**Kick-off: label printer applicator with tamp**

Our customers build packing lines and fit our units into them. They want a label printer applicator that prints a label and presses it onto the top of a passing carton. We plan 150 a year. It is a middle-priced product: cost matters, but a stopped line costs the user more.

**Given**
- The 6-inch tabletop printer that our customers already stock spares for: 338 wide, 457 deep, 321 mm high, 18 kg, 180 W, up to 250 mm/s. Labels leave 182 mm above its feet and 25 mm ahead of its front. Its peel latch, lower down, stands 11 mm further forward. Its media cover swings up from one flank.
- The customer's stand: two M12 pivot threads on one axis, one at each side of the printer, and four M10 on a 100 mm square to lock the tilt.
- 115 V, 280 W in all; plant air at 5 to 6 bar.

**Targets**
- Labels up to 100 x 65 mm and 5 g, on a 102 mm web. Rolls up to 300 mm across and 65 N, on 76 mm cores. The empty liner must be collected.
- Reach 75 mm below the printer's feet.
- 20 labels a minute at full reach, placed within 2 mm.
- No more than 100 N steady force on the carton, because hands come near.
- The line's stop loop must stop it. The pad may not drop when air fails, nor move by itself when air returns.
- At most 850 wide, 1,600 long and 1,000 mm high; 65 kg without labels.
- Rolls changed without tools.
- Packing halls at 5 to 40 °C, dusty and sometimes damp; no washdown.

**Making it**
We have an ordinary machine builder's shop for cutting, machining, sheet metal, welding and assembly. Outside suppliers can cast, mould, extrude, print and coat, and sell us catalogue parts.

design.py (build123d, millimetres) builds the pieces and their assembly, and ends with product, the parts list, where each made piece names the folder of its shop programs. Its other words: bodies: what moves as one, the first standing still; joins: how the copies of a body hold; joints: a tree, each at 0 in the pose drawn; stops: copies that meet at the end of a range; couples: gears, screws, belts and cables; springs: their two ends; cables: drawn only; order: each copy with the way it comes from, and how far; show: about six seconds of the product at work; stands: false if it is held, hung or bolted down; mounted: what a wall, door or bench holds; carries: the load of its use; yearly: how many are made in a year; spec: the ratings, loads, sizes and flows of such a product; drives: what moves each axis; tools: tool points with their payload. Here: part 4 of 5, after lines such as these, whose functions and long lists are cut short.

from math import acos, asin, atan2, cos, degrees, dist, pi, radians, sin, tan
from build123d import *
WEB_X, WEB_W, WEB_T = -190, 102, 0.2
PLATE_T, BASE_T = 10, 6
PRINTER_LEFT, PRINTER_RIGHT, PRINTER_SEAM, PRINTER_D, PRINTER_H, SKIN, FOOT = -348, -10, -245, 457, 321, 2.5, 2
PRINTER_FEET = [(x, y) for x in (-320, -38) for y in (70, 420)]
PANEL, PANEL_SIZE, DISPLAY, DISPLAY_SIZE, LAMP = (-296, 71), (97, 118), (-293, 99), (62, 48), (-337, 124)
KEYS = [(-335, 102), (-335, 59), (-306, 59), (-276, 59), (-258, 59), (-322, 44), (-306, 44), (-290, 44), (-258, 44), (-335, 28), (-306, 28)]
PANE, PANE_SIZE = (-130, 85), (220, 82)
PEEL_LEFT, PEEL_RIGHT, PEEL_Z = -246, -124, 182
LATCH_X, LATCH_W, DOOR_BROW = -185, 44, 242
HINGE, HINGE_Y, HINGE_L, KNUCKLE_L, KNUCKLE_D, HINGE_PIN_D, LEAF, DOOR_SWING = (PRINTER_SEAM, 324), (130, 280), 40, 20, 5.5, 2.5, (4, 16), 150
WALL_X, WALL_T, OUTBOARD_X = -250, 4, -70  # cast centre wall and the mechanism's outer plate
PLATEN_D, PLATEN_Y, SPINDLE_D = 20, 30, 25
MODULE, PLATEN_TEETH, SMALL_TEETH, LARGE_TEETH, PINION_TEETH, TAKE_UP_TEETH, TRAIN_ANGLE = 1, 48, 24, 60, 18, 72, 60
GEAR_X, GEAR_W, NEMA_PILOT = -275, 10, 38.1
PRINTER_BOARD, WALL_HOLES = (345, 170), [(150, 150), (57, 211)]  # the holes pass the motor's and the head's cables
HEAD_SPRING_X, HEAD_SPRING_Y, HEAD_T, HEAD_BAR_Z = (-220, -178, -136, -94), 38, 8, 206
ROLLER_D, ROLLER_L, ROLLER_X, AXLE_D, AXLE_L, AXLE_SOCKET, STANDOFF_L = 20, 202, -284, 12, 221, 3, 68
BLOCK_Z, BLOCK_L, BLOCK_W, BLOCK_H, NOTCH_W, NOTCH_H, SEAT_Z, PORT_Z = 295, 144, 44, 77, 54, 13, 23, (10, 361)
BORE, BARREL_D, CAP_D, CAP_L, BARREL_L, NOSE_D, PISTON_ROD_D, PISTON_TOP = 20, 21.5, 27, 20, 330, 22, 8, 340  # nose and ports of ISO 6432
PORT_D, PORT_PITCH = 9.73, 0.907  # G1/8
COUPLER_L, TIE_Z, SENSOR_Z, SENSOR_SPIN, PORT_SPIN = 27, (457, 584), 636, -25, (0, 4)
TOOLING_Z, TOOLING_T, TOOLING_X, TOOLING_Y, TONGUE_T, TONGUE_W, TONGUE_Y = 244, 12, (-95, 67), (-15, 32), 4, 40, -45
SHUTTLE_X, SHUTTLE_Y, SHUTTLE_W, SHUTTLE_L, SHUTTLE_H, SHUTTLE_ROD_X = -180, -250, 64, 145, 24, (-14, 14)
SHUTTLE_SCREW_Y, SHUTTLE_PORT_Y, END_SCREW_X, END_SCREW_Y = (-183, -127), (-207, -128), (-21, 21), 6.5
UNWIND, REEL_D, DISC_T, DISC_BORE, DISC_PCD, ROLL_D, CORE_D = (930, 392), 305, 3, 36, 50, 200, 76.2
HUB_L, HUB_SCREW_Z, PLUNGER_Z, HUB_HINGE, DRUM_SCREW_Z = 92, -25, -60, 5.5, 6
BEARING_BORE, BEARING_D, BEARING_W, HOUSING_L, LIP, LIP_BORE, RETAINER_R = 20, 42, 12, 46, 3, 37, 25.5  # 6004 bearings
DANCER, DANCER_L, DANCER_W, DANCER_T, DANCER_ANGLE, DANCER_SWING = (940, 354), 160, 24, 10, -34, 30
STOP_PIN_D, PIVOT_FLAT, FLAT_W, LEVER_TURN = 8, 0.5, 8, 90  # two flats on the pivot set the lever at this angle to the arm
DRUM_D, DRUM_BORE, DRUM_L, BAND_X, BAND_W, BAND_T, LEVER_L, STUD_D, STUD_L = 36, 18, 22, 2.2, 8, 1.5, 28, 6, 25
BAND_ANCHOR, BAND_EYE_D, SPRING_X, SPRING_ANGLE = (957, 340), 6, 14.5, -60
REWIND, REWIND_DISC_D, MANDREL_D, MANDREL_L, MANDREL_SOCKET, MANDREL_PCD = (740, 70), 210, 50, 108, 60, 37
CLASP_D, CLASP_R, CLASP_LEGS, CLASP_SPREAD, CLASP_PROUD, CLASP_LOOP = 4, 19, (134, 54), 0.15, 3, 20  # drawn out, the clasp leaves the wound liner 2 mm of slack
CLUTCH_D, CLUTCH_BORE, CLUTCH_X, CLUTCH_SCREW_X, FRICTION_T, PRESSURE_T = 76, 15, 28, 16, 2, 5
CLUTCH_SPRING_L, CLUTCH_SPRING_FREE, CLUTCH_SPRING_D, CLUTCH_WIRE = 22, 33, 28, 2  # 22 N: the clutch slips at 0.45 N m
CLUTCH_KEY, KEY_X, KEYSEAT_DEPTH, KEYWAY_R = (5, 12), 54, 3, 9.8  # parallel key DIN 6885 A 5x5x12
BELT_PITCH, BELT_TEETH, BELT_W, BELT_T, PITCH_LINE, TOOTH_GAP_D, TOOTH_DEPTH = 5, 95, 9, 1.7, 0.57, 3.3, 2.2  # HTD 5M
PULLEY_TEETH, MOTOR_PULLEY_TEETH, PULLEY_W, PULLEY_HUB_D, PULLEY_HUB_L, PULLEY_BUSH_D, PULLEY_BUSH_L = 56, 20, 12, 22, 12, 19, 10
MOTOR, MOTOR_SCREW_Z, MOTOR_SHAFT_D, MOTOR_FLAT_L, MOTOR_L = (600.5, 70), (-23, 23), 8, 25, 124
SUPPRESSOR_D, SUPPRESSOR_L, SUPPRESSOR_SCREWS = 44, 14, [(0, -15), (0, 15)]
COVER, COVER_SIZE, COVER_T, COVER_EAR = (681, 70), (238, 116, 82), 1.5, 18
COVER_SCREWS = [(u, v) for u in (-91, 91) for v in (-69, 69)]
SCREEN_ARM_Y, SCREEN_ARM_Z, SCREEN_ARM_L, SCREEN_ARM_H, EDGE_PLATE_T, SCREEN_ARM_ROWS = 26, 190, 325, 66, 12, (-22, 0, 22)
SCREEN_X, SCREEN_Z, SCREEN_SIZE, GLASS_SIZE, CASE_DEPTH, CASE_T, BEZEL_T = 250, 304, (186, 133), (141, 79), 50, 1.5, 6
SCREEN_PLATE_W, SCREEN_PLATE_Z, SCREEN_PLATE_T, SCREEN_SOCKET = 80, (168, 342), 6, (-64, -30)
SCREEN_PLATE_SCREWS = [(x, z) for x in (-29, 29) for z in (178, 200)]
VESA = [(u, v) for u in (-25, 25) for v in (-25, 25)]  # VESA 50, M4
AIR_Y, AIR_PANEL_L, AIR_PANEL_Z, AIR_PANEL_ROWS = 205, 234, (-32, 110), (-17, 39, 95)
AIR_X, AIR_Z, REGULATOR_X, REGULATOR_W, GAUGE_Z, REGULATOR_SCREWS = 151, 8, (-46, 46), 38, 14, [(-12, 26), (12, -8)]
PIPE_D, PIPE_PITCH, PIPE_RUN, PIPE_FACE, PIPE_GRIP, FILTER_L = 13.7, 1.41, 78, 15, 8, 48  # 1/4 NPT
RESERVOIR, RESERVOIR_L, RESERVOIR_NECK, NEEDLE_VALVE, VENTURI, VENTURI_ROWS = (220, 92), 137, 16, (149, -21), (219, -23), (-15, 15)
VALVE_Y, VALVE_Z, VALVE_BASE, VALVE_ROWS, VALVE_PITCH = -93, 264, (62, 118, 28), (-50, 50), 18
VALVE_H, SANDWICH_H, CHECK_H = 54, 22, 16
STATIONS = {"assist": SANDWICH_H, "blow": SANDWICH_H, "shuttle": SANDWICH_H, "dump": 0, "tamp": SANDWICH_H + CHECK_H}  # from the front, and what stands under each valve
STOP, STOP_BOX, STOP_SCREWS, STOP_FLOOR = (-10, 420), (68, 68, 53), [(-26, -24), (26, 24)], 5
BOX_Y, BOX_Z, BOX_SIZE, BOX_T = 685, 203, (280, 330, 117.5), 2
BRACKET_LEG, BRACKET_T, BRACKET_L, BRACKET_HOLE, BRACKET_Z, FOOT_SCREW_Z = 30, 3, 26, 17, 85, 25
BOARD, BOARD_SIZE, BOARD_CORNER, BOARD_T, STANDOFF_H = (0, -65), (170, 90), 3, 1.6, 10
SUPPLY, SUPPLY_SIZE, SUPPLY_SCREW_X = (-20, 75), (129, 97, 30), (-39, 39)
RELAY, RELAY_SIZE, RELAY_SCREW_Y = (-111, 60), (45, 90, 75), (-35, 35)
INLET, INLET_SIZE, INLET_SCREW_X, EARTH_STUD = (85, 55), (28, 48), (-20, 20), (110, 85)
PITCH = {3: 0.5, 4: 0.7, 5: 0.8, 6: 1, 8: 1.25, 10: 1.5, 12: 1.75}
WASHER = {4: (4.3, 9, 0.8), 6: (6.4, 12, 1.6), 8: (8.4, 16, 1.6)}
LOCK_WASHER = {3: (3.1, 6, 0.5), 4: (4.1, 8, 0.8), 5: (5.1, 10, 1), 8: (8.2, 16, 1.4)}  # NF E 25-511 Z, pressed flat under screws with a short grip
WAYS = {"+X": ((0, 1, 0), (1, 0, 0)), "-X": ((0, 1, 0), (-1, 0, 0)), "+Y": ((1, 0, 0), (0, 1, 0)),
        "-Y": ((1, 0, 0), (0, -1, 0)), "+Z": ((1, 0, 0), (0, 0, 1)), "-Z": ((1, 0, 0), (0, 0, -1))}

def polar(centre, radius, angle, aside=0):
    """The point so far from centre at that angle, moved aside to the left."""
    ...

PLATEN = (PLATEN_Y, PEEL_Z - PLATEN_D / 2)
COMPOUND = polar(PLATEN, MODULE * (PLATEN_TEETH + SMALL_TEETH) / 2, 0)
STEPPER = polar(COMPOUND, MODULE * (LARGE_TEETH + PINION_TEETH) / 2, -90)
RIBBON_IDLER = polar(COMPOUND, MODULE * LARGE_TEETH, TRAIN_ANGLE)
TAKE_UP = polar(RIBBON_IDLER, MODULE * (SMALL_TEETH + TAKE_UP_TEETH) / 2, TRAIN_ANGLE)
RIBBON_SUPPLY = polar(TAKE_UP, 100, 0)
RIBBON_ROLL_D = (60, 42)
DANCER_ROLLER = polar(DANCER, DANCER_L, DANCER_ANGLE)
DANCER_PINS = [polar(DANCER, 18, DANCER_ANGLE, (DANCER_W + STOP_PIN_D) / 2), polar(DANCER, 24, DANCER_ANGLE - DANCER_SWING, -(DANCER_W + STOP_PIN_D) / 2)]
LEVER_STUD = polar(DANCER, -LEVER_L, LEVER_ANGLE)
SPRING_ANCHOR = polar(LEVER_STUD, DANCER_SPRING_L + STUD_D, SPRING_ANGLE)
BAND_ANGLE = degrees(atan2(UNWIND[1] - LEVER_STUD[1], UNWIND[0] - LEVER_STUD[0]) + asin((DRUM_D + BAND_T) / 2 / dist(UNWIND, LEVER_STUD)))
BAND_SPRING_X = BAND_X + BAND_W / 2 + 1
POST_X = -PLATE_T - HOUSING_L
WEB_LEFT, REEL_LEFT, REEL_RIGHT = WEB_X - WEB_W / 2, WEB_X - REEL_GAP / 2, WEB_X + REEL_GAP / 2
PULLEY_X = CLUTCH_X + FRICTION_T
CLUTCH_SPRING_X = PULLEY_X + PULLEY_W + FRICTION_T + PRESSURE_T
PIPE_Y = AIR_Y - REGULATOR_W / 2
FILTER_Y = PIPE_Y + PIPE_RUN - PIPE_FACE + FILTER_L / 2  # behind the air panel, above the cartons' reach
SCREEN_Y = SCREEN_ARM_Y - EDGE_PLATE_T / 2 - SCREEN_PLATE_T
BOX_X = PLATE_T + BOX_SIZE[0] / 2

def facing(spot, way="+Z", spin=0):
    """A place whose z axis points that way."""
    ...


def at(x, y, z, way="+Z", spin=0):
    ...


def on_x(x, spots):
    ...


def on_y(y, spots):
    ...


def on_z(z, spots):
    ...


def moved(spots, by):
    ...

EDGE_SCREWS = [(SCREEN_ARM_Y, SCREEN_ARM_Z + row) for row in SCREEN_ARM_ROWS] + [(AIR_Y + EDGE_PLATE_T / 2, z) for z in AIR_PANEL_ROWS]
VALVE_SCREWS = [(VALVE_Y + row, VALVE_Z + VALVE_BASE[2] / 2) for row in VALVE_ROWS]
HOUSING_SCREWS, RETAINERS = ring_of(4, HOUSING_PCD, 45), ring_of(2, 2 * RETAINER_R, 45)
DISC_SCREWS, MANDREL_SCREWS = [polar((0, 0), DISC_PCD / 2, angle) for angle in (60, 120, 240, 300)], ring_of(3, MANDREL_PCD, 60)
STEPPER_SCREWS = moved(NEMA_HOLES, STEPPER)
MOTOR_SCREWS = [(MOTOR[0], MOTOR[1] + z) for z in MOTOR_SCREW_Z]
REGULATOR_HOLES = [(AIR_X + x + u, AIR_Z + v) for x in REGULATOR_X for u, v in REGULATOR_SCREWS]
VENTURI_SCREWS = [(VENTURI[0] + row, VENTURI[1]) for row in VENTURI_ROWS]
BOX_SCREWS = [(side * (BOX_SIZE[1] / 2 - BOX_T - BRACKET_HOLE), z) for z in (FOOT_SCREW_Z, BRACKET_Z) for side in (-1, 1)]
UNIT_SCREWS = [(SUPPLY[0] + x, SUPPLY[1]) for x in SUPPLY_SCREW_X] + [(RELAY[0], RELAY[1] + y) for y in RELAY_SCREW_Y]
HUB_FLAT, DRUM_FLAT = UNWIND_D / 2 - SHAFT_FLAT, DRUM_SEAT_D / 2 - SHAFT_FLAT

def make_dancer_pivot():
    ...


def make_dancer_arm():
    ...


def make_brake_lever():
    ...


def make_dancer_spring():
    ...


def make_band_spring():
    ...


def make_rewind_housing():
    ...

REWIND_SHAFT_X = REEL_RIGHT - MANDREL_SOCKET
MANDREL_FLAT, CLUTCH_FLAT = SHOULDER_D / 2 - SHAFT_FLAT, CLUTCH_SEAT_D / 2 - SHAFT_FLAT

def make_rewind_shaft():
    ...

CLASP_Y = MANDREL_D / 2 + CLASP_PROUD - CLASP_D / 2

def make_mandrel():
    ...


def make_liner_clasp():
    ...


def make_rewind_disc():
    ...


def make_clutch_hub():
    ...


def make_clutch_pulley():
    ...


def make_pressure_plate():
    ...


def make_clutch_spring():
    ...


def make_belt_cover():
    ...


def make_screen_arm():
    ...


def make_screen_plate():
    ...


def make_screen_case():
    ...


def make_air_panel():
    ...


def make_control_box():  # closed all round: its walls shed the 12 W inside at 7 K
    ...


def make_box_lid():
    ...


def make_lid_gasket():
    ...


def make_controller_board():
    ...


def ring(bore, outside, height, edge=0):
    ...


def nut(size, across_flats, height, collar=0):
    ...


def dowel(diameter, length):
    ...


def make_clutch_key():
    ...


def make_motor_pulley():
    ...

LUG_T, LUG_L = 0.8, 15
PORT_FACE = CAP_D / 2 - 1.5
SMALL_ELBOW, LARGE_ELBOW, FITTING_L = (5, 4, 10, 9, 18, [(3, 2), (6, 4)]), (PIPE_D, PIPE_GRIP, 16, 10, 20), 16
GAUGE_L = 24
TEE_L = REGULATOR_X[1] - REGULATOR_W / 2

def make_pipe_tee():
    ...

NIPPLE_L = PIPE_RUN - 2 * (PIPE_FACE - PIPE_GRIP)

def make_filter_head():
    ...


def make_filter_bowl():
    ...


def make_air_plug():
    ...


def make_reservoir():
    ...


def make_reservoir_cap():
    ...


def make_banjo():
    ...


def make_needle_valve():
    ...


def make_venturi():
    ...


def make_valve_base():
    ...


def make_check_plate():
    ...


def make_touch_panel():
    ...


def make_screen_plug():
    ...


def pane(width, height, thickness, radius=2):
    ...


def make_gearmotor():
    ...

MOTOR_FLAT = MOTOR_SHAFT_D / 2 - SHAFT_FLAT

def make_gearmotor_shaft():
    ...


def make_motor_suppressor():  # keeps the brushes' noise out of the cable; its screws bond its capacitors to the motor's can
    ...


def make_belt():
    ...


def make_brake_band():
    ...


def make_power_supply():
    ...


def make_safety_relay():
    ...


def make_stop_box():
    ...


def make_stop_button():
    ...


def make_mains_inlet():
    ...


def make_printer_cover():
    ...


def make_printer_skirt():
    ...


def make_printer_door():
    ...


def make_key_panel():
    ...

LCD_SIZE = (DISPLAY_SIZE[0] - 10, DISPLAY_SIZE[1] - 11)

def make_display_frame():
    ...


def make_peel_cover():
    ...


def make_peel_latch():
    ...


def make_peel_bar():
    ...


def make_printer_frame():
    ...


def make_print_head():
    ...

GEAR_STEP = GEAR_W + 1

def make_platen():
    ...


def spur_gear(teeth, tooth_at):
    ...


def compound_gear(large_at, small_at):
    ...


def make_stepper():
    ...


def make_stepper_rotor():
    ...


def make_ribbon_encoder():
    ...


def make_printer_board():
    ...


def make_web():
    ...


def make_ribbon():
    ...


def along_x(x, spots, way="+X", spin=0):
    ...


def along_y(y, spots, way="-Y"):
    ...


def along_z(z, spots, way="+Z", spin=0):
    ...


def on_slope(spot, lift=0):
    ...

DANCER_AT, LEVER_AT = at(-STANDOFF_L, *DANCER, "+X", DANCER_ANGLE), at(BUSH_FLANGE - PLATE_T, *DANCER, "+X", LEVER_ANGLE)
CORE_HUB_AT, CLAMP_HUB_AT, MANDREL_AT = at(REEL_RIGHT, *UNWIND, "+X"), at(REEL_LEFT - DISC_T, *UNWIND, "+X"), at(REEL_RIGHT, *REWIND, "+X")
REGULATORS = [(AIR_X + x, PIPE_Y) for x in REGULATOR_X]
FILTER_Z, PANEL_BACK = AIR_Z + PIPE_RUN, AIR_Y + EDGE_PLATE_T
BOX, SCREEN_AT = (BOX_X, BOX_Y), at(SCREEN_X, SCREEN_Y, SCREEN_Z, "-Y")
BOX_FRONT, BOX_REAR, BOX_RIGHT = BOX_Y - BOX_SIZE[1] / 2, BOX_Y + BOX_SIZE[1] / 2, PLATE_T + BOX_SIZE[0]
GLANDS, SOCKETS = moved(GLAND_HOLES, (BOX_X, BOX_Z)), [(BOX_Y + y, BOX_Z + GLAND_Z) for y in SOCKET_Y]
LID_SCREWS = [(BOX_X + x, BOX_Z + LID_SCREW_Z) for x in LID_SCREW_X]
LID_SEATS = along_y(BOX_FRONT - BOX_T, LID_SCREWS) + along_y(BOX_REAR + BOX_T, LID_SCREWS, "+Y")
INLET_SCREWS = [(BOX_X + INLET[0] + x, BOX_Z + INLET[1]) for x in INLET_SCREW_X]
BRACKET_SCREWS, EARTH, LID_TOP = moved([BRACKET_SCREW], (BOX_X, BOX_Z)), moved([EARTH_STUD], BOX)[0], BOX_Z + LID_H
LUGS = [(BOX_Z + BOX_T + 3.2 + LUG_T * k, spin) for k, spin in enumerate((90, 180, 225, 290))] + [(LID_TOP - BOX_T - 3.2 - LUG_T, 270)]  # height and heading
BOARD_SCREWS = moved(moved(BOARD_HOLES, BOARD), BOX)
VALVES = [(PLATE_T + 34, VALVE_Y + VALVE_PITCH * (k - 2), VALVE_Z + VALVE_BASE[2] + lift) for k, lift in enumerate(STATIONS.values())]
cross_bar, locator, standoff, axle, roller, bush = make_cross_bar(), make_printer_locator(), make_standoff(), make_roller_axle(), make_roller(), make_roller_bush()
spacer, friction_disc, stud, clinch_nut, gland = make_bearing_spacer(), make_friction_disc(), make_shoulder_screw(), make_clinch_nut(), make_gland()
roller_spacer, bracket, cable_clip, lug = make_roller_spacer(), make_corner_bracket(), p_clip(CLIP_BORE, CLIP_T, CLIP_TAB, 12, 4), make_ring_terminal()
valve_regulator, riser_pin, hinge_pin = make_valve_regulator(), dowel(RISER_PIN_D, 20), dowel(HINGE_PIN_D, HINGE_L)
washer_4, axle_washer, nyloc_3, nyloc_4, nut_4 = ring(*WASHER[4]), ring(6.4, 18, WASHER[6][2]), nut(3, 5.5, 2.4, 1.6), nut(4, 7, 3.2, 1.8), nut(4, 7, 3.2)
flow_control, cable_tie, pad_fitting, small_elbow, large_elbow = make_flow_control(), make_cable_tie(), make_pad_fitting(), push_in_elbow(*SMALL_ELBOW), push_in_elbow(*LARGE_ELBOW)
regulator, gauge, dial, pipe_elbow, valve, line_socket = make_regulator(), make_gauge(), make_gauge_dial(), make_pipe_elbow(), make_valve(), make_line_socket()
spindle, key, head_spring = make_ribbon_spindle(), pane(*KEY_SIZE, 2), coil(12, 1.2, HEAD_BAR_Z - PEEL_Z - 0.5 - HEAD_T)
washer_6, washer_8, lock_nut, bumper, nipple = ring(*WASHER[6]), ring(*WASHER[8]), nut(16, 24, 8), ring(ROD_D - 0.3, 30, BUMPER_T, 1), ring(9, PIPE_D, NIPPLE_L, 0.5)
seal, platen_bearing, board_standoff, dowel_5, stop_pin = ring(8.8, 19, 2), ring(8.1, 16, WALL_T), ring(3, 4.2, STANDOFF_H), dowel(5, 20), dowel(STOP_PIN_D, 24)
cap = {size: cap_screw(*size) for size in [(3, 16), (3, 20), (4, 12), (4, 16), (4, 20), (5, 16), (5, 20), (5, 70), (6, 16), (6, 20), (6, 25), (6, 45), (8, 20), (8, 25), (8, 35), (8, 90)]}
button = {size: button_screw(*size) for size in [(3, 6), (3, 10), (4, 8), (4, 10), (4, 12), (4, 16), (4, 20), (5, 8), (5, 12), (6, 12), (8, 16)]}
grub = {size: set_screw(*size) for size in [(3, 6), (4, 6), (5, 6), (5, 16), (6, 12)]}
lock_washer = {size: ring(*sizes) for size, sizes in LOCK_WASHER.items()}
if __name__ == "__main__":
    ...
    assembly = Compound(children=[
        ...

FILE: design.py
        at(DRUM_SCREW_Z - PLATE_T, UNWIND[0], UNWIND[1] + DRUM_FLAT + 6) * grub[5, 6],  # Set screw-1
        *[p * bush for p in (at(POST_X, *DANCER, "+X"), at(-PLATE_T, *DANCER, "-X"))],  # Bush
        *[p * stop_pin for p in along_x(POST_X + 12, DANCER_PINS, "-X")],  # Stop pin
        DANCER_AT * make_dancer_pivot(),  # Dancer pivot-1
        DANCER_AT * make_dancer_arm(),  # Dancer arm-1
        DANCER_AT * facing((PIVOT_FLAT - AXLE_D / 2 - 6, 0, DANCER_T / 2), "-X") * grub[5, 6],  # Set screw-2
        at(DANCER_T - STANDOFF_L, *DANCER_ROLLER, "+X") * cap[8, 20],  # Dancer screw-1
        LEVER_AT * make_brake_lever(),  # Brake lever-1
        LEVER_AT * facing((AXLE_D / 2 - PIVOT_FLAT + 6, 0, DANCER_T / 2), "+X") * grub[5, 6],  # Set screw-3
        LEVER_AT * Pos(-LEVER_L, 0, DANCER_T) * stud,  # Anchor stud-1
        at(-PLATE_T, *BAND_ANCHOR, "+X") * stud,  # Anchor stud-2
        at(0, *SPRING_ANCHOR, "+X") * stud,  # Anchor stud-3
        at(BAND_X, *UNWIND, "+X") * make_brake_band(),  # Brake band-1
        at(SPRING_X, *polar(LEVER_STUD, STUD_D / 2, SPRING_ANGLE)) * Rot(SPRING_ANGLE - 90, 0, 0) * make_dancer_spring(),  # Dancer spring-1
        at(BAND_SPRING_X, *polar(LEVER_STUD, STUD_D / 2, BAND_ANGLE)) * Rot(BAND_ANGLE - 90, 0, 0) * make_band_spring(),  # Band spring-1

        at(-HOUSING_L, *REWIND, "+X") * make_rewind_housing(),  # Rewind housing-1
        *[p * cap[5, 20] for p in along_x(PLATE_T, moved(HOUSING_SCREWS, REWIND))],  # Housing screw
        at(REWIND_SHAFT_X, *REWIND, "+X") * make_rewind_shaft(),  # Rewind shaft-1
        MANDREL_AT * make_mandrel(),  # Mandrel-1
        MANDREL_AT * facing((MANDREL_FLAT + 12, 0, -MANDREL_SOCKET / 2), "+X") * grub[6, 12],  # Hub set screw-2
        MANDREL_AT * make_rewind_disc(),  # Rewind disc-1
        *[MANDREL_AT * Pos(*spot, DISC_T) * button[4, 12] for spot in MANDREL_SCREWS],  # Disc screw
        MANDREL_AT * Pos(0, CLASP_Y, -MANDREL_L - CLASP_LOOP) * make_liner_clasp(),  # Liner clasp-1
        at(0, *REWIND, "+X", -90) * make_clutch_hub(),  # Clutch hub-1
        at(CLUTCH_SCREW_X, REWIND[0] + CLUTCH_FLAT + 6, REWIND[1], "+Y") * grub[5, 6],  # Set screw-4
        *[at(x, *REWIND, "+X") * friction_disc for x in (CLUTCH_X, PULLEY_X + PULLEY_W)],  # Friction disc
        at(PULLEY_X, *REWIND, "+X") * make_clutch_pulley(),  # Clutch pulley-1
        at(PULLEY_X + (PULLEY_W - PULLEY_BUSH_L) / 2, *REWIND, "+X") * ring(CLUTCH_BORE, PULLEY_BUSH_D, PULLEY_BUSH_L, 0.3),  # Pulley bush-1
        at(CLUTCH_SPRING_X - PRESSURE_T, *REWIND, "+X") * make_pressure_plate(),  # Pressure plate-1
        at(KEY_X, *REWIND, "+X") * Pos(CLUTCH_BORE / 2 - KEYSEAT_DEPTH, 0, 0) * make_clutch_key(),  # Clutch key-1
        at(CLUTCH_SPRING_X, *REWIND, "+X") * make_clutch_spring(),  # Clutch spring-1
        at(CLUTCH_SPRING_X + CLUTCH_SPRING_L, *REWIND, "+X") * ring(10.5, 30, 2.5),  # Clutch washer-1
        at(CLUTCH_SPRING_X + CLUTCH_SPRING_L + 2.5, *REWIND, "+X") * nut(10, 16, 8.4, 3),  # Clutch nut-1
        at(0, *MOTOR, "+X") * make_gearmotor(),  # Gearmotor-1
        at(0, *MOTOR, "+X") * make_gearmotor_shaft(),  # Gearmotor shaft-1
        at(-MOTOR_L, *MOTOR, "-X") * make_motor_suppressor(),  # Motor suppressor-1
        *[p * cap[3, 20] for p in along_x(-MOTOR_L - SUPPRESSOR_L, moved(SUPPRESSOR_SCREWS, MOTOR), "-X")],  # Suppressor screw
        *[p * washer_6 for p in along_x(PLATE_T, MOTOR_SCREWS)],  # Motor washer
        *[p * cap[6, 20] for p in along_x(PLATE_T + WASHER[6][2], MOTOR_SCREWS)],  # Motor screw
        at(PULLEY_X, *MOTOR, "+X") * make_motor_pulley(),  # Motor pulley-1
        at(PULLEY_X - PULLEY_HUB_L / 2, MOTOR[0], MOTOR[1] + MOTOR_FLAT + 6) * grub[5, 6],  # Set screw-5
        at(PULLEY_X + (PULLEY_W - BELT_W) / 2, *REWIND, "+X") * make_belt(),  # Belt-1
        at(PLATE_T + COVER_SIZE[2], *COVER, "-X") * make_belt_cover(),  # Belt cover-1
        *[p * lock_washer[4] for p in along_x(PLATE_T + COVER_T, moved(COVER_SCREWS, COVER))],  # Cover lock washer
        *[p * button[4, 10] for p in along_x(PLATE_T + COVER_T + LOCK_WASHER[4][2], moved(COVER_SCREWS, COVER))],  # Cover screw

        at(PLATE_T, SCREEN_ARM_Y, SCREEN_ARM_Z) * make_screen_arm(),  # Screen arm-1
        *[p * cap[6, 25] for p in along_x(0, EDGE_SCREWS, "-X")],  # Edge screw
        at(SCREEN_X, SCREEN_Y, SCREEN_Z) * make_screen_plate(),  # Screen plate-1
        *[p * cap[5, 16] for p in along_y(SCREEN_Y, moved(SCREEN_PLATE_SCREWS, (SCREEN_X, 0)))],  # Plate screw
        SCREEN_AT * make_screen_case(),  # Screen case-1
        SCREEN_AT * make_touch_panel(),  # Touch panel-1
        SCREEN_AT * Pos(0, 0, CASE_DEPTH + BEZEL_T - 2) * pane(*GLASS_SIZE, 1.5),  # Touch glass-1
        *[p * button[4, 16] for p in along_y(SCREEN_Y + SCREEN_PLATE_T, moved(VESA, (SCREEN_X, SCREEN_Z)), "+Y")],  # Screen screw
        SCREEN_AT * facing((*SCREEN_SOCKET, CASE_T), "-Z") * make_screen_plug(),  # Screen plug-1

        at(PLATE_T, AIR_Y, 0) * make_air_panel(),  # Air panel-1
        at(*REGULATORS[0], AIR_Z) * regulator,  # Reverse regulator-1
        at(*REGULATORS[1], AIR_Z) * regulator,  # Regulator-1
        *[p * washer_4 for p in along_y(PANEL_BACK, REGULATOR_HOLES, "+Y")],  # Regulator washer

        *[p * cap[4, 20] for p in along_y(PANEL_BACK + WASHER[4][2], REGULATOR_HOLES, "+Y")],  # Regulator screw
        *[at(x, y - REGULATOR_W / 2, AIR_Z + GAUGE_Z, "-Y") * gauge for x, y in REGULATORS],  # Gauge
        *[at(x, y - REGULATOR_W / 2 - GAUGE_L + 3, AIR_Z + GAUGE_Z, "-Y") * dial for x, y in REGULATORS],  # Gauge dial
        at(REGULATORS[0][0] - REGULATOR_W / 2, PIPE_Y, AIR_Z, "-X", 180) * large_elbow,  # Regulator elbow-1
        at(REGULATORS[1][0] + REGULATOR_W / 2, PIPE_Y, AIR_Z, "+X", 90) * large_elbow,  # Regulator elbow-2
        at(AIR_X, PIPE_Y, AIR_Z, "+Y") * make_pipe_tee(),  # Pipe tee-1
        at(AIR_X, PIPE_Y, AIR_Z + PIPE_FACE - PIPE_GRIP) * nipple,  # Pipe nipple-1
        at(AIR_X, PIPE_Y, FILTER_Z) * pipe_elbow,  # Pipe elbow-1
        at(AIR_X, PIPE_Y + PIPE_FACE - PIPE_GRIP, FILTER_Z, "+Y") * nipple,  # Pipe nipple-2
        at(AIR_X, FILTER_Y, FILTER_Z) * make_filter_head(),  # Filter head-1
        at(AIR_X, FILTER_Y, FILTER_Z - 32) * make_filter_bowl(),  # Filter bowl-1
        at(AIR_X, FILTER_Y + FILTER_L / 2, FILTER_Z, "+Y") * make_air_plug(),  # Air coupling-1
        at(RESERVOIR[0], AIR_Y, RESERVOIR[1], "-Y") * make_reservoir(),  # Reservoir-1
        at(RESERVOIR[0], AIR_Y - RESERVOIR_L + 18, RESERVOIR[1], "-Y") * make_reservoir_cap(),  # Reservoir cap-1
        at(RESERVOIR[0], PANEL_BACK, RESERVOIR[1], "+Y", 90) * make_banjo(),  # Banjo-1
        at(NEEDLE_VALVE[0], AIR_Y, NEEDLE_VALVE[1], "-Y") * make_needle_valve(),  # Needle valve-1
        at(VENTURI[0], PANEL_BACK, VENTURI[1], "+Y") * make_venturi(),  # Venturi-1
        *[p * button[4, 20] for p in along_y(AIR_Y, VENTURI_SCREWS)],  # Venturi screw
        at(PLATE_T, VALVE_Y, VALVE_Z) * make_valve_base(),  # Valve base-1
        *[at(*spot) * valve for spot in VALVES],  # Valve
        *[at(x, y, VALVE_Z + VALVE_BASE[2]) * valve_regulator for (x, y, _), lift in zip(VALVES, STATIONS.values()) if lift],  # Valve regulator
        at(*VALVES[-1]) * Pos(0, 0, -CHECK_H) * make_check_plate(),  # Check plate-1
        *[p * cap[5, 70] for p in along_x(PLATE_T + VALVE_BASE[0], VALVE_SCREWS)],  # Valve screw
        at(PLATE_T, *STOP, "+X") * make_stop_box(),  # Stop box-1
        at(PLATE_T, *STOP, "+X") * make_stop_button(),  # Stop button-1
        *[p * button[4, 10] for p in along_x(PLATE_T + STOP_FLOOR, moved(STOP_SCREWS, STOP))],  # Stop box screw

        at(*BOX, BOX_Z) * make_control_box(),  # Control box-1
        *[p * lock_washer[5] for p in along_x(PLATE_T + BOX_T, moved(BOX_SCREWS[:2], (BOX_Y, BOX_Z)))],  # Box lock washer
        *[p * button[5, 12] for p in along_x(PLATE_T + BOX_T + LOCK_WASHER[5][2], moved(BOX_SCREWS[:2], (BOX_Y, BOX_Z)))],  # Box screw
        *[at(PLATE_T + BOX_T, y, BOX_Z + BRACKET_Z, way) * bracket for y, way in ((BOX_FRONT + BOX_T, "+Z"), (BOX_REAR - BOX_T, "-Z"))],  # Corner bracket
        *[p * button[5, 12] for p in along_x(PLATE_T + BOX_T + BRACKET_T, moved(BOX_SCREWS[2:], (BOX_Y, BOX_Z)))],  # Bracket screw
        *[p * button[4, 12] for p in along_y(BOX_FRONT, BRACKET_SCREWS) + along_y(BOX_REAR, BRACKET_SCREWS, "+Y")],  # Corner screw
        *[p * nyloc_4 for p in along_y(BOX_FRONT + BOX_T + BRACKET_T, BRACKET_SCREWS, "+Y") + along_y(BOX_REAR - BOX_T - BRACKET_T, BRACKET_SCREWS)],  # Corner nut
        *[p * clinch_nut for p in along_y(BOX_FRONT + BOX_T, LID_SCREWS, "+Y") + along_y(BOX_REAR - BOX_T, LID_SCREWS)],  # Clinch nut
        *[p * board_standoff for p in along_z(BOX_Z, BOARD_SCREWS)],  # Board standoff
        at(*moved([BOARD], BOX)[0], BOX_Z + STANDOFF_H) * make_controller_board(),  # Controller board-1
        *[p * button[3, 6] for p in along_z(BOX_Z + STANDOFF_H + BOARD_T, BOARD_SCREWS)],  # Board screw
        at(*moved([SUPPLY], BOX)[0], BOX_Z + BOX_T) * make_power_supply(),  # Power supply-1
        *[p * lock_washer[3] for p in along_z(BOX_Z, moved(UNIT_SCREWS[:2], BOX), "-Z")],  # Supply lock washer
        *[p * button[3, 6] for p in along_z(BOX_Z - LOCK_WASHER[3][2], moved(UNIT_SCREWS[:2], BOX), "-Z")],  # Supply screw
        at(*moved([RELAY], BOX)[0], BOX_Z + BOX_T) * make_safety_relay(),  # Safety relay-1
        *[p * button[3, 6] for p in along_z(BOX_Z, moved(UNIT_SCREWS[2:], BOX), "-Z")],  # Relay screw
        at(BOX_X + INLET[0], BOX_REAR, BOX_Z + INLET[1], "+Y") * make_mains_inlet(),  # Mains inlet-1
        *[p * button[3, 10] for p in along_y(BOX_REAR + 3, INLET_SCREWS, "+Y")],  # Inlet screw
        *[p * nyloc_3 for p in along_y(BOX_REAR - BOX_T, INLET_SCREWS)],  # Inlet nut
        *[p * cap[4, 16] for p in (at(*EARTH, BOX_Z, "-Z"), at(*EARTH, LID_TOP))],  # Earth stud
        *[p * nut_4 for p in (at(*EARTH, BOX_Z + BOX_T), at(*EARTH, LID_TOP - BOX_T, "-Z"))],  # Earth nut
        *[at(*EARTH, z, spin=spin) * lug for z, spin in LUGS],  # Earth lug
        *[p * nyloc_4 for p in (at(*EARTH, LUGS[3][0] + LUG_T), at(*EARTH, LUGS[4][0], "-Z"))],  # Lug nut
        *[p * gland for p in along_y(BOX_FRONT, GLANDS)],  # Gland
        *[p * line_socket for p in along_x(BOX_RIGHT, SOCKETS)],  # Line socket
        *[p * lock_nut for p in along_y(BOX_FRONT + BOX_T, GLANDS, "+Y") + along_x(BOX_RIGHT - BOX_T, SOCKETS, "-X")],  # Gland nut
        at(*BOX, LID_TOP, "-Z") * make_box_lid(),  # Box lid-1
        at(*BOX, LID_TOP - BOX_T, "-Z") * make_lid_gasket(),  # Lid gasket-1
        *[p * lock_washer[4] for p in LID_SEATS],  # Lid lock washer
        *[p * Pos(0, 0, LOCK_WASHER[4][2]) * button[4, 8] for p in LID_SEATS],  # Lid screw

        at(0, 0, 0) * make_printer_frame(),  # Printer frame-1
        *[p * cap[6, 16] for p in along_z(-BASE_T, PRINTER_FEET, "-Z")],  # Printer screw
        at(0, 0, 0) * make_printer_cover(),  # Printer cover-1
        at(0, 0, 0) * make_printer_skirt(),  # Printer skirt-1
        at(0, 0, 0) * make_printer_door(),  # Printer door-1
        *[at(HINGE[0], y - HINGE_L / 2, HINGE[1], "+Y") * hinge_pin for y in HINGE_Y],  # Cover pin
        on_slope(PANE, -SKIN) * pane(*PANE_SIZE, SKIN - 0.5, 3),  # Printer window-1
        on_slope(PANEL) * make_key_panel(),  # Key panel-1
        *[on_slope(spot) * key for spot in KEYS],  # Key
        on_slope(DISPLAY) * make_display_frame(),  # Display frame-1
        on_slope(DISPLAY) * pane(*LCD_SIZE, 1, 1),  # Display-1
        on_slope(LAMP) * dowel(5, 2),  # Status lamp-1
        at(0, 0, 0) * make_peel_cover(),  # Peel cover-1
        at(LATCH_X, 0, 0) * make_peel_latch(),  # Peel latch-1
        at(0, 0, 0) * make_peel_bar(),  # Peel bar-1
        at(0, 0, PEEL_Z + 0.5) * make_print_head(),  # Print head-1
        *[at(x, HEAD_SPRING_Y, PEEL_Z + 0.5 + HEAD_T) * head_spring for x in HEAD_SPRING_X],  # Head spring
        *[at(x, *PLATEN, "+X") * platen_bearing for x in (WALL_X, OUTBOARD_X)],  # Platen bearing
        at(GEAR_X, *PLATEN, "+X") * make_platen(),  # Platen-1
        at(GEAR_X, *PLATEN, "+X") * spur_gear(PLATEN_TEETH, 0),  # Platen gear-1
        at(GEAR_X, *COMPOUND, "+X") * compound_gear(-90, 180 + 180 / SMALL_TEETH),  # Compound gear-1
        at(GEAR_X, *STEPPER, "+X") * make_stepper(),  # Stepper-1
        at(GEAR_X, *STEPPER, "+X") * make_stepper_rotor(),  # Stepper rotor-1
        *[p * button[4, 10] for p in along_x(WALL_X + WALL_T + 5, STEPPER_SCREWS)],  # Stepper screw
        at(GEAR_X, *RIBBON_IDLER, "+X") * compound_gear(TRAIN_ANGLE + 180 + 180 / LARGE_TEETH, TRAIN_ANGLE),  # Ribbon gear-1
        at(GEAR_X, *TAKE_UP, "+X") * spur_gear(TAKE_UP_TEETH, TRAIN_ANGLE + 180 + 180 / TAKE_UP_TEETH),  # Spindle gear-1
        at(GEAR_X + GEAR_STEP, *TAKE_UP, "-X") * ring(8, 22, 11, 1),  # Spindle clutch-1
        *[p * spindle for p in along_x(GEAR_X, [RIBBON_SUPPLY, TAKE_UP])],  # Ribbon spindle
        at(GEAR_X, *RIBBON_SUPPLY, "+X") * make_ribbon_encoder(),  # Ribbon encoder-1
        at(WALL_X, *PRINTER_BOARD, "-X") * make_printer_board(),  # Printer board-1
        at(-295, 290, FOOT + 4) * pane(80, 190, 55),  # Printer supply-1
        at(WEB_LEFT, *RIBBON_SUPPLY, "+X") * ring(SPINDLE_D, RIBBON_ROLL_D[0], WEB_W),  # Ribbon roll-1
        at(WEB_LEFT, *TAKE_UP, "+X") * ring(SPINDLE_D, RIBBON_ROLL_D[1], WEB_W),  # Spent ribbon-1
        at(WEB_LEFT, 0, 0, "+X") * make_ribbon(),  # Ribbon-1
        at(WEB_LEFT, 0, 0, "+X") * make_web(),  # Web-1
    ])


# ---------------------------------------------------------------- the product

ALUMINIUM, SHEET, STAINLESS, ACETAL = "aluminium 6061-T6", "aluminium 5052-H32", "stainless steel 303", "acetal (POM)"
ANODISED, WHITE, BLACK, SMOKED = "anodised aluminium", "#f0eee8 plastic", "#1c1c1c plastic", "#3a4043 plastic"
PRINTER = "tabletop thermal-transfer label printer, 6 inch, with peel unit, 100-240 V 180 W"
TAMP_CYLINDER = "round air cylinder ISO 6432, double acting, 20 bore x 300, adjustable air cushions at both ends, with reed switch 24 V on a band clamp"
SHUTTLE = "dual-rod air cylinder, 20 bore x 75, with reed switch 24 V"
GEARMOTOR = "geared DC motor 24 V 20 W, 15:1, 300 rpm"
STEPPER_MOTOR = "the printer's stepper motor, NEMA 23, 24 V, 0.6 N m, with pinion"
VALVE_BANK = "valve bank 24 V 3 W, dump, two 5/3 and two 2/2 solenoid valves, sandwich regulators, pilot check"
PLUNGER = "press-in ball plunger 12 x 16 with collar, ball 10, 30 to 54 N, stroke 4"
STOP_BUTTON = "emergency stop button in its box, mushroom 40, two break contacts 24 V"
SCREEN = "touchscreen panel 6.5 inch, 24 V 6 W, RS-485, VESA 50"


def copies(name, count, first=1):
    return [f"{name}-{k}" for k in range(first, first + count)]


def one(*names):
    return [f"{name}-1" for name in names]


def made(material, finish, *names, **more):
    return {name: {"folder": name.lower().replace(" ", "_"), "material": material, "finish": finish, **more} for name in names}


def stock(size, *names):
    return {name: {"bought": size, **({"finish": "stainless steel"} if size.startswith("ISO") else {})} for name in names}


def unit(name, finish, material, grams, *threads, **more):
    return {"bought": name, "finish": finish, "material": material, "grams": grams, **({"threads": list(threads)} if threads else {}), **more}


def thread(male, d, pitch, start, way, length):
    """A thread that begins at start and runs against the way its face looks."""
    return {"male": male, "d": d, "pitch": pitch, "from": list(start), "to": [s - w * length for s, w in zip(start, WAYS[way][1])]}


def tapped(d, way, length, spots, pitch=None):
    return [thread(False, d, pitch or PITCH[d], spot, way, length) for spot in spots]


def stem(d, pitch, length, start=(0, 0, 0), way="+Z"):
    return thread(True, d, pitch, start, way, length)


pieces = {
    **made(ALUMINIUM, ANODISED, "Upright", "Cross bar", "Yoke bar", "Front base", "Rear base", "Side cheek", "Liner guide", "Standoff", "Roller", "Tamp riser",
           "Tamp support", "Guide block", "Pad arm", "Pad manifold", "Reel support", "Unwind post", "Bearing spacer", "Inner spacer", "Clamp hub",
           "Dancer arm", "Brake lever", "Rewind housing", "Mandrel", "Clutch hub", "Clutch pulley", "Pressure plate",
           "Screen arm", "Screen plate", "Air panel", "Roller spacer", "Stop collar", "Corner bracket"),
    **made(ALUMINIUM, ANODISED, "Tooling plate", threads=tapped(8, "+Z", TOOLING_T, [(0, 0, TOOLING_T)])),
    **made(STAINLESS, "stainless steel", "Unwind shaft", "Rewind shaft", "Guide rod"),
    **made(STAINLESS, "stainless steel", "Rod coupler", threads=[stem(8, PITCH[8], 9, (0, 0, -2.5))]),
    **made(SHEET, ANODISED, "Screen case"),
    **made("stainless spring steel 301", "stainless steel", "Liner clasp", flexible=True),
    **made("stainless steel 304", "stainless steel", "Dancer spring", "Band spring", "Clutch spring"),
    **made("hardened shaft steel", "chrome", "Roller axle", "Dancer pivot"),
    **made("brass C360", "brass", "Assist tube"),
    **made(ACETAL, WHITE, "Printer locator", "Bush", "Web collar", "Pad face", "Thrust plate", "Core hub"),
    **made(ALUMINIUM, "black anodised aluminium", "Brake drum", "Assist clamp"),
    **made("PC", SMOKED, "Reel disc", "Rewind disc"),
    **made("leather", "leather", "Friction disc"),
    **made(SHEET, "#8c8e90 paint", "Control box", "Box lid", "Belt cover"),
    **made("FR4", "green plastic", "Controller board"),
    **stock("ISO4762 M3x16", "Eye screw"),
    **stock("ISO4762 M3x20", "Suppressor screw"),
    **stock("ISO4762 M4x12", "Collar screw"),
    **stock("ISO4762 M4x16", "Earth stud"),
    **stock("ISO4762 M4x20", "Clamp screw", "Regulator screw"),
    **stock("ISO4762 M5x16", "Plate screw"),
    **stock("ISO4762 M5x20", "Housing screw"),
    **stock("ISO4762 M5x70", "Valve screw"),
    **stock("ISO4762 M6x12", "Tongue screw"),
    **stock("ISO4762 M6x16", "Printer screw"),
    **stock("ISO4762 M6x20", "Cheek screw", "Shuttle screw", "Motor screw"),
    **stock("ISO4762 M6x25", "Block screw", "Edge screw"),
    **stock("ISO4762 M6x45", "Yoke screw"),
    **stock("ISO4762 M8x20", "Reel screw", "Dancer screw"),
    **stock("ISO4762 M8x25", "Bar screw"),
    **stock("ISO4762 M8x35", "Riser screw", "Support screw"),
    **stock("ISO4762 M8x90", "Standoff screw"),
    **stock("ISO7380 M3x6", "Board screw", "Supply screw", "Relay screw", "Thrust screw", "Small clip screw"),
    **stock("ISO7380 M3x10", "Inlet screw"),
    **stock("ISO7380 M4x8", "Lid screw", "Clip screw"),
    **stock("ISO7380 M4x10", "Cover screw", "Stepper screw", "Stop box screw"),
    **stock("ISO7380 M4x12", "Disc screw", "Corner screw"),
    **stock("ISO7380 M4x16", "Screen screw"),
    **stock("ISO7380 M4x20", "Venturi screw"),
    **stock("ISO7380 M5x8", "Bush screw"),
    **stock("ISO7380 M5x12", "Manifold screw", "Box screw", "Bracket screw"),
    **stock("ISO7380 M6x12", "Axle screw"),
    **stock("ISO7380 M8x16", "Rod screw"),
    **stock("ISO10642 M4x12", "Guide screw", "Pad screw"),
    **stock("ISO10642 M4x20", "Locator screw"),
    **stock("ISO10642 M5x16", "Base screw", "Arm screw"),
    **stock("ISO10642 M8x25", "Post screw"),
    **stock("ISO4026 M3x6", "Collar set screw"),
    **stock("ISO4026 M4x6", "Tube set screw"),
    **stock("ISO4026 M5x6", "Set screw", "Tube plug"),
    **stock("ISO4026 M5x16", "Jack screw"),
    **stock("ISO4026 M6x12", "Hub set screw"),
    **stock("ISO7089 M4", "Regulator washer", "Clip washer"),
    **stock("ISO7089 M6", "Shuttle washer", "Motor washer"),
    **stock("ISO7089 M8", "Riser washer", "Reel washer"),
    **stock("ISO4032 M4", "Earth nut"),
    **stock("ISO4035 M8", "Jam nut"),
    **stock("ISO4035 M16x1.5", "Gland nut"),
    **stock("ISO10511 M3", "Inlet nut"),
    **stock("ISO10511 M4", "Corner nut", "Lug nut"),
    **stock("ISO7040 M10", "Clutch nut"),
    **stock("ISO2338 5x20", "Block dowel", "Support dowel"),
    **stock("ISO2338 8x20", "Riser pin"),
    **stock("BEARING 6004", "Bearing outer", "Bearing inner"),
    **stock("CLINCH M4", "Clinch nut"),
    **stock("INSERT M3x4", "Collar insert"),
    **stock("INSERT M6x12", "Hub insert"),
    **stock("STANDOFF M3x10", "Board standoff"),
    **stock("GLAND M16", "Gland"),
    **{f"{name} lock washer": unit(f"conical serrated lock washer NF E 25-511 Z M{size}", "stainless steel", "stainless steel", grams)
       for name, size, grams in (("Supply", 3, 0.1), ("Cover", 4, 0.2), ("Lid", 4, 0.2), ("Box", 5, 0.5), ("Rod", 8, 1.6))},
    "Axle washer": unit("large washer ISO 7093 M6", "stainless steel", "stainless steel", 3),
    "Stop pin": unit("hardened dowel pin ISO 8734 8x24", "steel", "steel", 9),
    "Pulley bush": unit("sintered bronze bush 15 x 19 x 10", "bronze", "bronze", 7),
    "Guide bush": unit("dry-running polymer flanged bush 16 x 22 x 25", "#55565a plastic", "PA6", 6),
    "Clutch key": unit("parallel key DIN 6885 A 5x5x12", "steel", "steel", 2),
    "Motor pulley": unit("timing pulley HTD 5M, 20 teeth, for a belt of 9, flanged, bore 8", "aluminium", "aluminium", 32,
                         *tapped(5, "+Y", (PULLEY_HUB_D - MOTOR_SHAFT_D) / 2, [(0, PULLEY_HUB_D / 2, -PULLEY_HUB_L / 2)])),
    "Ball plunger": unit(PLUNGER, "stainless steel", "stainless steel", 6),
    "Plunger ball": unit(PLUNGER, "stainless steel", "stainless steel", 4),
    "Cable grommet": unit("rubber grommet for a hole of 34 in 10 plate", "black rubber", "rubber", 3),
    "Slot edging": unit("rubber edging for 10 plate", "#c9c9c7 plastic", "rubber", 6),
    "Hose grip": unit("pierceable rubber cable entry 29 x 34, for ten lines of 4 to 6", "black rubber", "rubber", 12),
    "Lid gasket": unit("self-adhesive EPDM foam tape 10 x 3.5", "black rubber", "foam", 6),
    "Cable clip": unit("P-clip 20", WHITE, "PA6", 2),
    "Lead clip": unit("P-clip 4", WHITE, "PA6", 0.3),
    "Earth lug": unit("crimp ring terminal M4", "nickel", "copper", 1),
    "Clutch washer": unit("large washer ISO 7093 M10", "zinc steel", "steel", 12),
    "Bearing screw": unit("flanged button head screw ISO 7380-2 M5x8", "stainless steel", "stainless steel", 3, stem(5, PITCH[5], 8)),
    "Anchor stud": unit("shoulder screw ISO 7379 6x25", "stainless steel", "stainless steel", 9, stem(5, PITCH[5], 9.5)),
    "Clamp handle": unit("adjustable clamp lever M6x40", BLACK, "zinc", 40, stem(6, PITCH[6], 40)),
    "Bumper": unit("urethane bumper 16 x 30 x 8", "#f1e4c8 plastic", "TPU", 5),
    "Cable tie": unit("cable tie 3.5 x 140", BLACK, "PA6", 1, flexible=True),
    "Bundle tie": unit("cable tie 3.5 x 100", BLACK, "PA6", 0.5, flexible=True),
    "Brake band": unit("woven brake band 8 x 1.5 with eyes", "black rubber", "rubber", 3, flexible=True),
    "Belt": unit(f"timing belt HTD {BELT_PITCH * BELT_TEETH}-5M-{BELT_W}", "black rubber", "rubber", 16, flexible=True),
    "Tamp cylinder": unit(TAMP_CYLINDER, "stainless steel", "stainless steel", 260, stem(NOSE_D, 1.5, CAP_L),
                          *[{"male": False, "d": PORT_D, "pitch": PORT_PITCH, "from": [*polar((0, 0), PORT_FACE, spin - 90), z], "to": [*polar((0, 0), PORT_FACE - 6, spin - 90), z]}
                            for z, spin in zip(PORT_Z, PORT_SPIN)]),
    "Tamp piston": unit(TAMP_CYLINDER, "chrome", "stainless steel", 160, stem(8, PITCH[8], 22, way="-Z")),
    "Flow control": unit("meter-out flow control elbow G1/8, tube 6", BLACK, "brass", 22, stem(PORT_D, PORT_PITCH, 5)),
    "Nose nut": unit("cylinder nose nut M22x1.5", "stainless steel", "stainless steel", 38, *tapped(NOSE_D, "+Z", 10, [(0, 0, 10)], 1.5)),
    "Home switch": unit(TAMP_CYLINDER, "#c9c6c4 plastic", "PA6", 15),
    "Shuttle body": unit(SHUTTLE, ANODISED, "aluminium", 400, *tapped(6, "+Z", 10, [(0, y - SHUTTLE_Y, SHUTTLE_H / 2) for y in SHUTTLE_SCREW_Y]),
                         *tapped(5, "-X", 5, [(-SHUTTLE_W / 2, y - SHUTTLE_Y, 0) for y in SHUTTLE_PORT_Y])),
    "Shuttle rods": unit(SHUTTLE, ANODISED, "steel", 230, *tapped(5, "-Z", 9.5, [(x, END_SCREW_Y, -SHUTTLE_H / 2 - 1) for x in END_SCREW_X])),
    "Shuttle seal": unit(SHUTTLE, "black rubber", "rubber NBR", 1),
    "Shuttle bumper": unit(SHUTTLE, "#e0c48e plastic", "TPU", 1),
    "Out switch": unit(SHUTTLE, BLACK, "PA6", 3),
    "Tube elbow": unit("flow control elbow M5, tube 6", BLACK, "brass", 8, stem(5, PITCH[5], SMALL_ELBOW[1])),
    "Assist elbow": unit("push-in elbow M5, tube 6", BLACK, "brass", 6, stem(5, PITCH[5], SMALL_ELBOW[1])),
    "Pad fitting": unit("push-in fitting M10x1, tube 6", "nickel", "brass", 9, stem(10, 1, 7)),
    "Pad eye": unit("diffuse photo-eye 24 V", BLACK, "ABS", 10),
    "Gearmotor": unit(GEARMOTOR, "black paint", "steel", 950, *tapped(6, "+Z", 12, [(0, z, 0) for z in MOTOR_SCREW_Z]), *tapped(3, "-Z", 8, on_z(-MOTOR_L, SUPPRESSOR_SCREWS))),
    "Gearmotor shaft": unit(GEARMOTOR, "steel", "steel", 30),
    "Motor suppressor": unit("brush noise suppressor 24 V 3 A, two chokes 10 uH, 100 nF across, 4.7 nF from each brush to the can", "zinc steel", "steel", 35),
    "Touch panel": unit(SCREEN, "#2b2f33 plastic", "PC-ABS", 520, *tapped(4, "-Z", 10, on_z(CASE_T, VESA)),
                        *tapped(12, "-Z", 9, on_z(CASE_T, [SCREEN_SOCKET]), 1)),
    "Screen plug": unit("keyed M12 plug, moulded on its cable", BLACK, "PA6", 12, stem(12, 1, 8)),
    "Touch glass": unit(SCREEN, "#cfe2fb plastic", "glass", 40),
    **{name: unit(f"air regulator 1/4 NPT, 0.5 to 7 bar, flow {way}", BLACK, "zinc", 140, *tapped(4, "+Y", 10, on_y(REGULATOR_W / 2, REGULATOR_SCREWS)),
                  *tapped(10, "-Y", 9, [(0, -REGULATOR_W / 2, GAUGE_Z)], 1),
                  *[thread(False, PIPE_D, PIPE_PITCH, (side * REGULATOR_W / 2, 0, 0), port, PIPE_GRIP + 2) for side, port in ((-1, "-X"), (1, "+X"))])
       for name, way in (("Regulator", "left to right"), ("Reverse regulator", "right to left"))},
    "Gauge": unit("pressure gauge 37, 0 to 10 bar", BLACK, "steel", 45, stem(10, 1, 7)),
    "Gauge dial": unit("pressure gauge 37, 0 to 10 bar", "white plastic", "aluminium", 3),
    "Regulator elbow": unit("push-in elbow 1/4 NPT, tube 6", "nickel", "brass", 18, stem(PIPE_D, PIPE_PITCH, PIPE_GRIP)),
    "Pipe tee": unit("brass tee 1/4 NPT, male runs", "brass", "brass", 95, *tapped(PIPE_D, "-Y", PIPE_GRIP, [(0, -PIPE_FACE, 0)], PIPE_PITCH),
                     *[stem(PIPE_D, PIPE_PITCH, PIPE_GRIP + 2, (side * (TEE_L + PIPE_GRIP), 0, 0), way) for side, way in ((-1, "-X"), (1, "+X"))]),
    "Pipe nipple": unit("brass nipple 1/4 NPT x 70", "brass", "brass", 48, stem(PIPE_D, PIPE_PITCH, PIPE_GRIP + 2, way="-Z"), stem(PIPE_D, PIPE_PITCH, PIPE_GRIP + 2, (0, 0, NIPPLE_L))),
    "Pipe elbow": unit("brass elbow 1/4 NPT", "brass", "brass", 45, *tapped(PIPE_D, "+Y", PIPE_GRIP, [(0, PIPE_FACE, 0)], PIPE_PITCH),
                       *tapped(PIPE_D, "-Z", PIPE_GRIP, [(0, 0, -PIPE_FACE)], PIPE_PITCH)),
    "Filter head": unit("air filter 1/4 NPT, 5 micron, with bowl and drain", "#b9b5aa paint", "zinc", 120,
                        *[thread(False, PIPE_D, PIPE_PITCH, (0, side * FILTER_L / 2, 0), way, PIPE_GRIP + 2) for side, way in ((-1, "-Y"), (1, "+Y"))]),
    "Filter bowl": unit("air filter 1/4 NPT, 5 micron, with bowl and drain", "#c9ada0 plastic", "PC", 15),
    "Air coupling": unit("shut-off sleeve valve with quick plug 1/4 NPT", "brass", "brass", 130, stem(PIPE_D, PIPE_PITCH, PIPE_GRIP)),
    "Reservoir": unit("air reservoir 0.14 l, 10 bar", "#b79da0 paint", "stainless steel", 170, stem(RESERVOIR_NECK, 1.5, EDGE_PLATE_T),
                      *tapped(10, "-Z", 9, [(0, 0, -EDGE_PLATE_T)], 1)),
    "Reservoir cap": unit("air reservoir 0.14 l, 10 bar", ANODISED, "aluminium", 60),
    "Banjo": unit("triple push-in banjo M10x1, tubes 6, 6 and 4", BLACK, "brass", 35, stem(10, 1, 7)),
    "Needle valve": unit("panel needle valve M10x1, tube 4", "#3f6fa8 plastic", "brass", 20, stem(10, 1, EDGE_PLATE_T)),
    "Venturi": unit("vacuum ejector with muffler, tubes 4 and 6", ANODISED, "aluminium", 45, *tapped(4, "-Z", 10, [(row, 0, 0) for row in VENTURI_ROWS])),
    "Valve base": unit(VALVE_BANK, ANODISED, "aluminium", 450),
    "Valve": unit(VALVE_BANK, "#4a4a4a plastic", "aluminium", 110),
    "Valve regulator": unit(VALVE_BANK, "#77787a paint", "aluminium", 60),
    "Check plate": unit(VALVE_BANK, ANODISED, "aluminium", 40),
    "Stop box": unit(STOP_BUTTON, "#e8c21a plastic", "PC", 150),
    "Stop button": unit(STOP_BUTTON, "#c0281e plastic", "PA6", 25),
    "Safety relay": unit("safety relay 24 V 2 W, two channels, three contacts 250 V 6 A", "#e8c21a plastic", "PA6 V0", 240,
                         *tapped(3, "-Z", 5, [(0, y, 0) for y in RELAY_SCREW_Y])),
    "Power supply": unit("enclosed power supply 100-240 V to 24 V 100 W", "aluminium", "aluminium", 340, *tapped(3, "-Z", 5, [(x, 0, 0) for x in SUPPLY_SCREW_X])),
    "Mains inlet": unit("IEC C14 inlet with switch and 6.3 A slow fuse", BLACK, "PA6 V0", 35),
    "Line socket": unit("M12 panel socket, 4 poles, M16x1.5", "nickel", "brass", 20, stem(16, 1.5, 11)),
    "Printer frame": unit(PRINTER, "aluminium", "aluminium", 7600, *tapped(6, "-Z", 12, on_z(0, PRINTER_FEET)),
                          *tapped(4, "+X", WALL_T, on_x(WALL_X + WALL_T, STEPPER_SCREWS))),
    "Printer cover": unit(PRINTER, "#343635 paint", "steel", 2900),
    "Printer skirt": unit(PRINTER, "#2c2e2d paint", "steel", 1700),
    "Printer door": unit(PRINTER, "#2c2e2d paint", "steel", 2400),
    "Cover pin": unit(PRINTER, "steel", "steel", 1.5),
    "Printer window": unit(PRINTER, "#121410 plastic", "PC", 45),
    "Key panel": unit(PRINTER, "#b8b6c4 plastic", "ABS", 40),
    "Key": unit(PRINTER, "#dcdae2 plastic", "ABS", 1),
    "Display frame": unit(PRINTER, BLACK, "ABS", 3),
    "Display": unit(PRINTER, "#6f8fd0 plastic", "glass", 5),
    "Status lamp": unit(PRINTER, "#7f9bff plastic", "PC", 0.05),
    "Peel cover": unit(PRINTER, "#222222 plastic", "ABS", 220),
    "Peel latch": unit(PRINTER, "#77747a plastic", "ABS", 8),
    "Peel bar": unit(PRINTER, "stainless steel", "stainless steel", 85),
    "Print head": unit(PRINTER, "aluminium", "aluminium", 180),
    "Head spring": unit(PRINTER, "steel", "steel", 3),
    "Platen bearing": unit(PRINTER, "bronze", "bronze", 5),
    "Platen": unit(PRINTER, "black plastic", "steel", 140),
    **{name: unit(PRINTER, WHITE, ACETAL, grams) for name, grams in (("Platen gear", 25), ("Compound gear", 45), ("Ribbon gear", 45), ("Spindle gear", 57))},
    "Stepper": unit(STEPPER_MOTOR, "black paint", "steel", 520),
    "Stepper rotor": unit(STEPPER_MOTOR, "steel", "steel", 200),
    "Spindle clutch": unit(PRINTER, "steel", "steel", 25),
    "Ribbon spindle": unit(PRINTER, BLACK, "PA6-GF30", 130),
    "Ribbon encoder": unit(PRINTER, BLACK, ACETAL, 4),
    "Printer board": unit(PRINTER, "green plastic", "FR4", 300),
    "Printer supply": unit(PRINTER, "zinc steel", "steel", 1200),
    "Label roll": unit("roll of labels 102 wide on a 76.2 core", "white paper", "paper", 2600, prop=True),
    "Web": unit("label web and liner 102 wide", "#ece6e4 paper", "paper", 40, prop=True, flexible=True),
    "Ribbon roll": unit("thermal-transfer ribbon 102 wide", BLACK, "PET", 270, prop=True),
    "Spent ribbon": unit("wound ribbon 102 wide", BLACK, "PET", 90, prop=True),
    "Ribbon": unit("ribbon strand 102 wide", BLACK, "PET", 1, prop=True, flexible=True),
}


def roller_body(k, *collars):
    return [f"Roller-{k}", *copies("Bush", 2, 2 * k - 1), *[f"{name}-{c}" for c in collars for name in ("Web collar", "Collar insert", "Collar set screw")]]
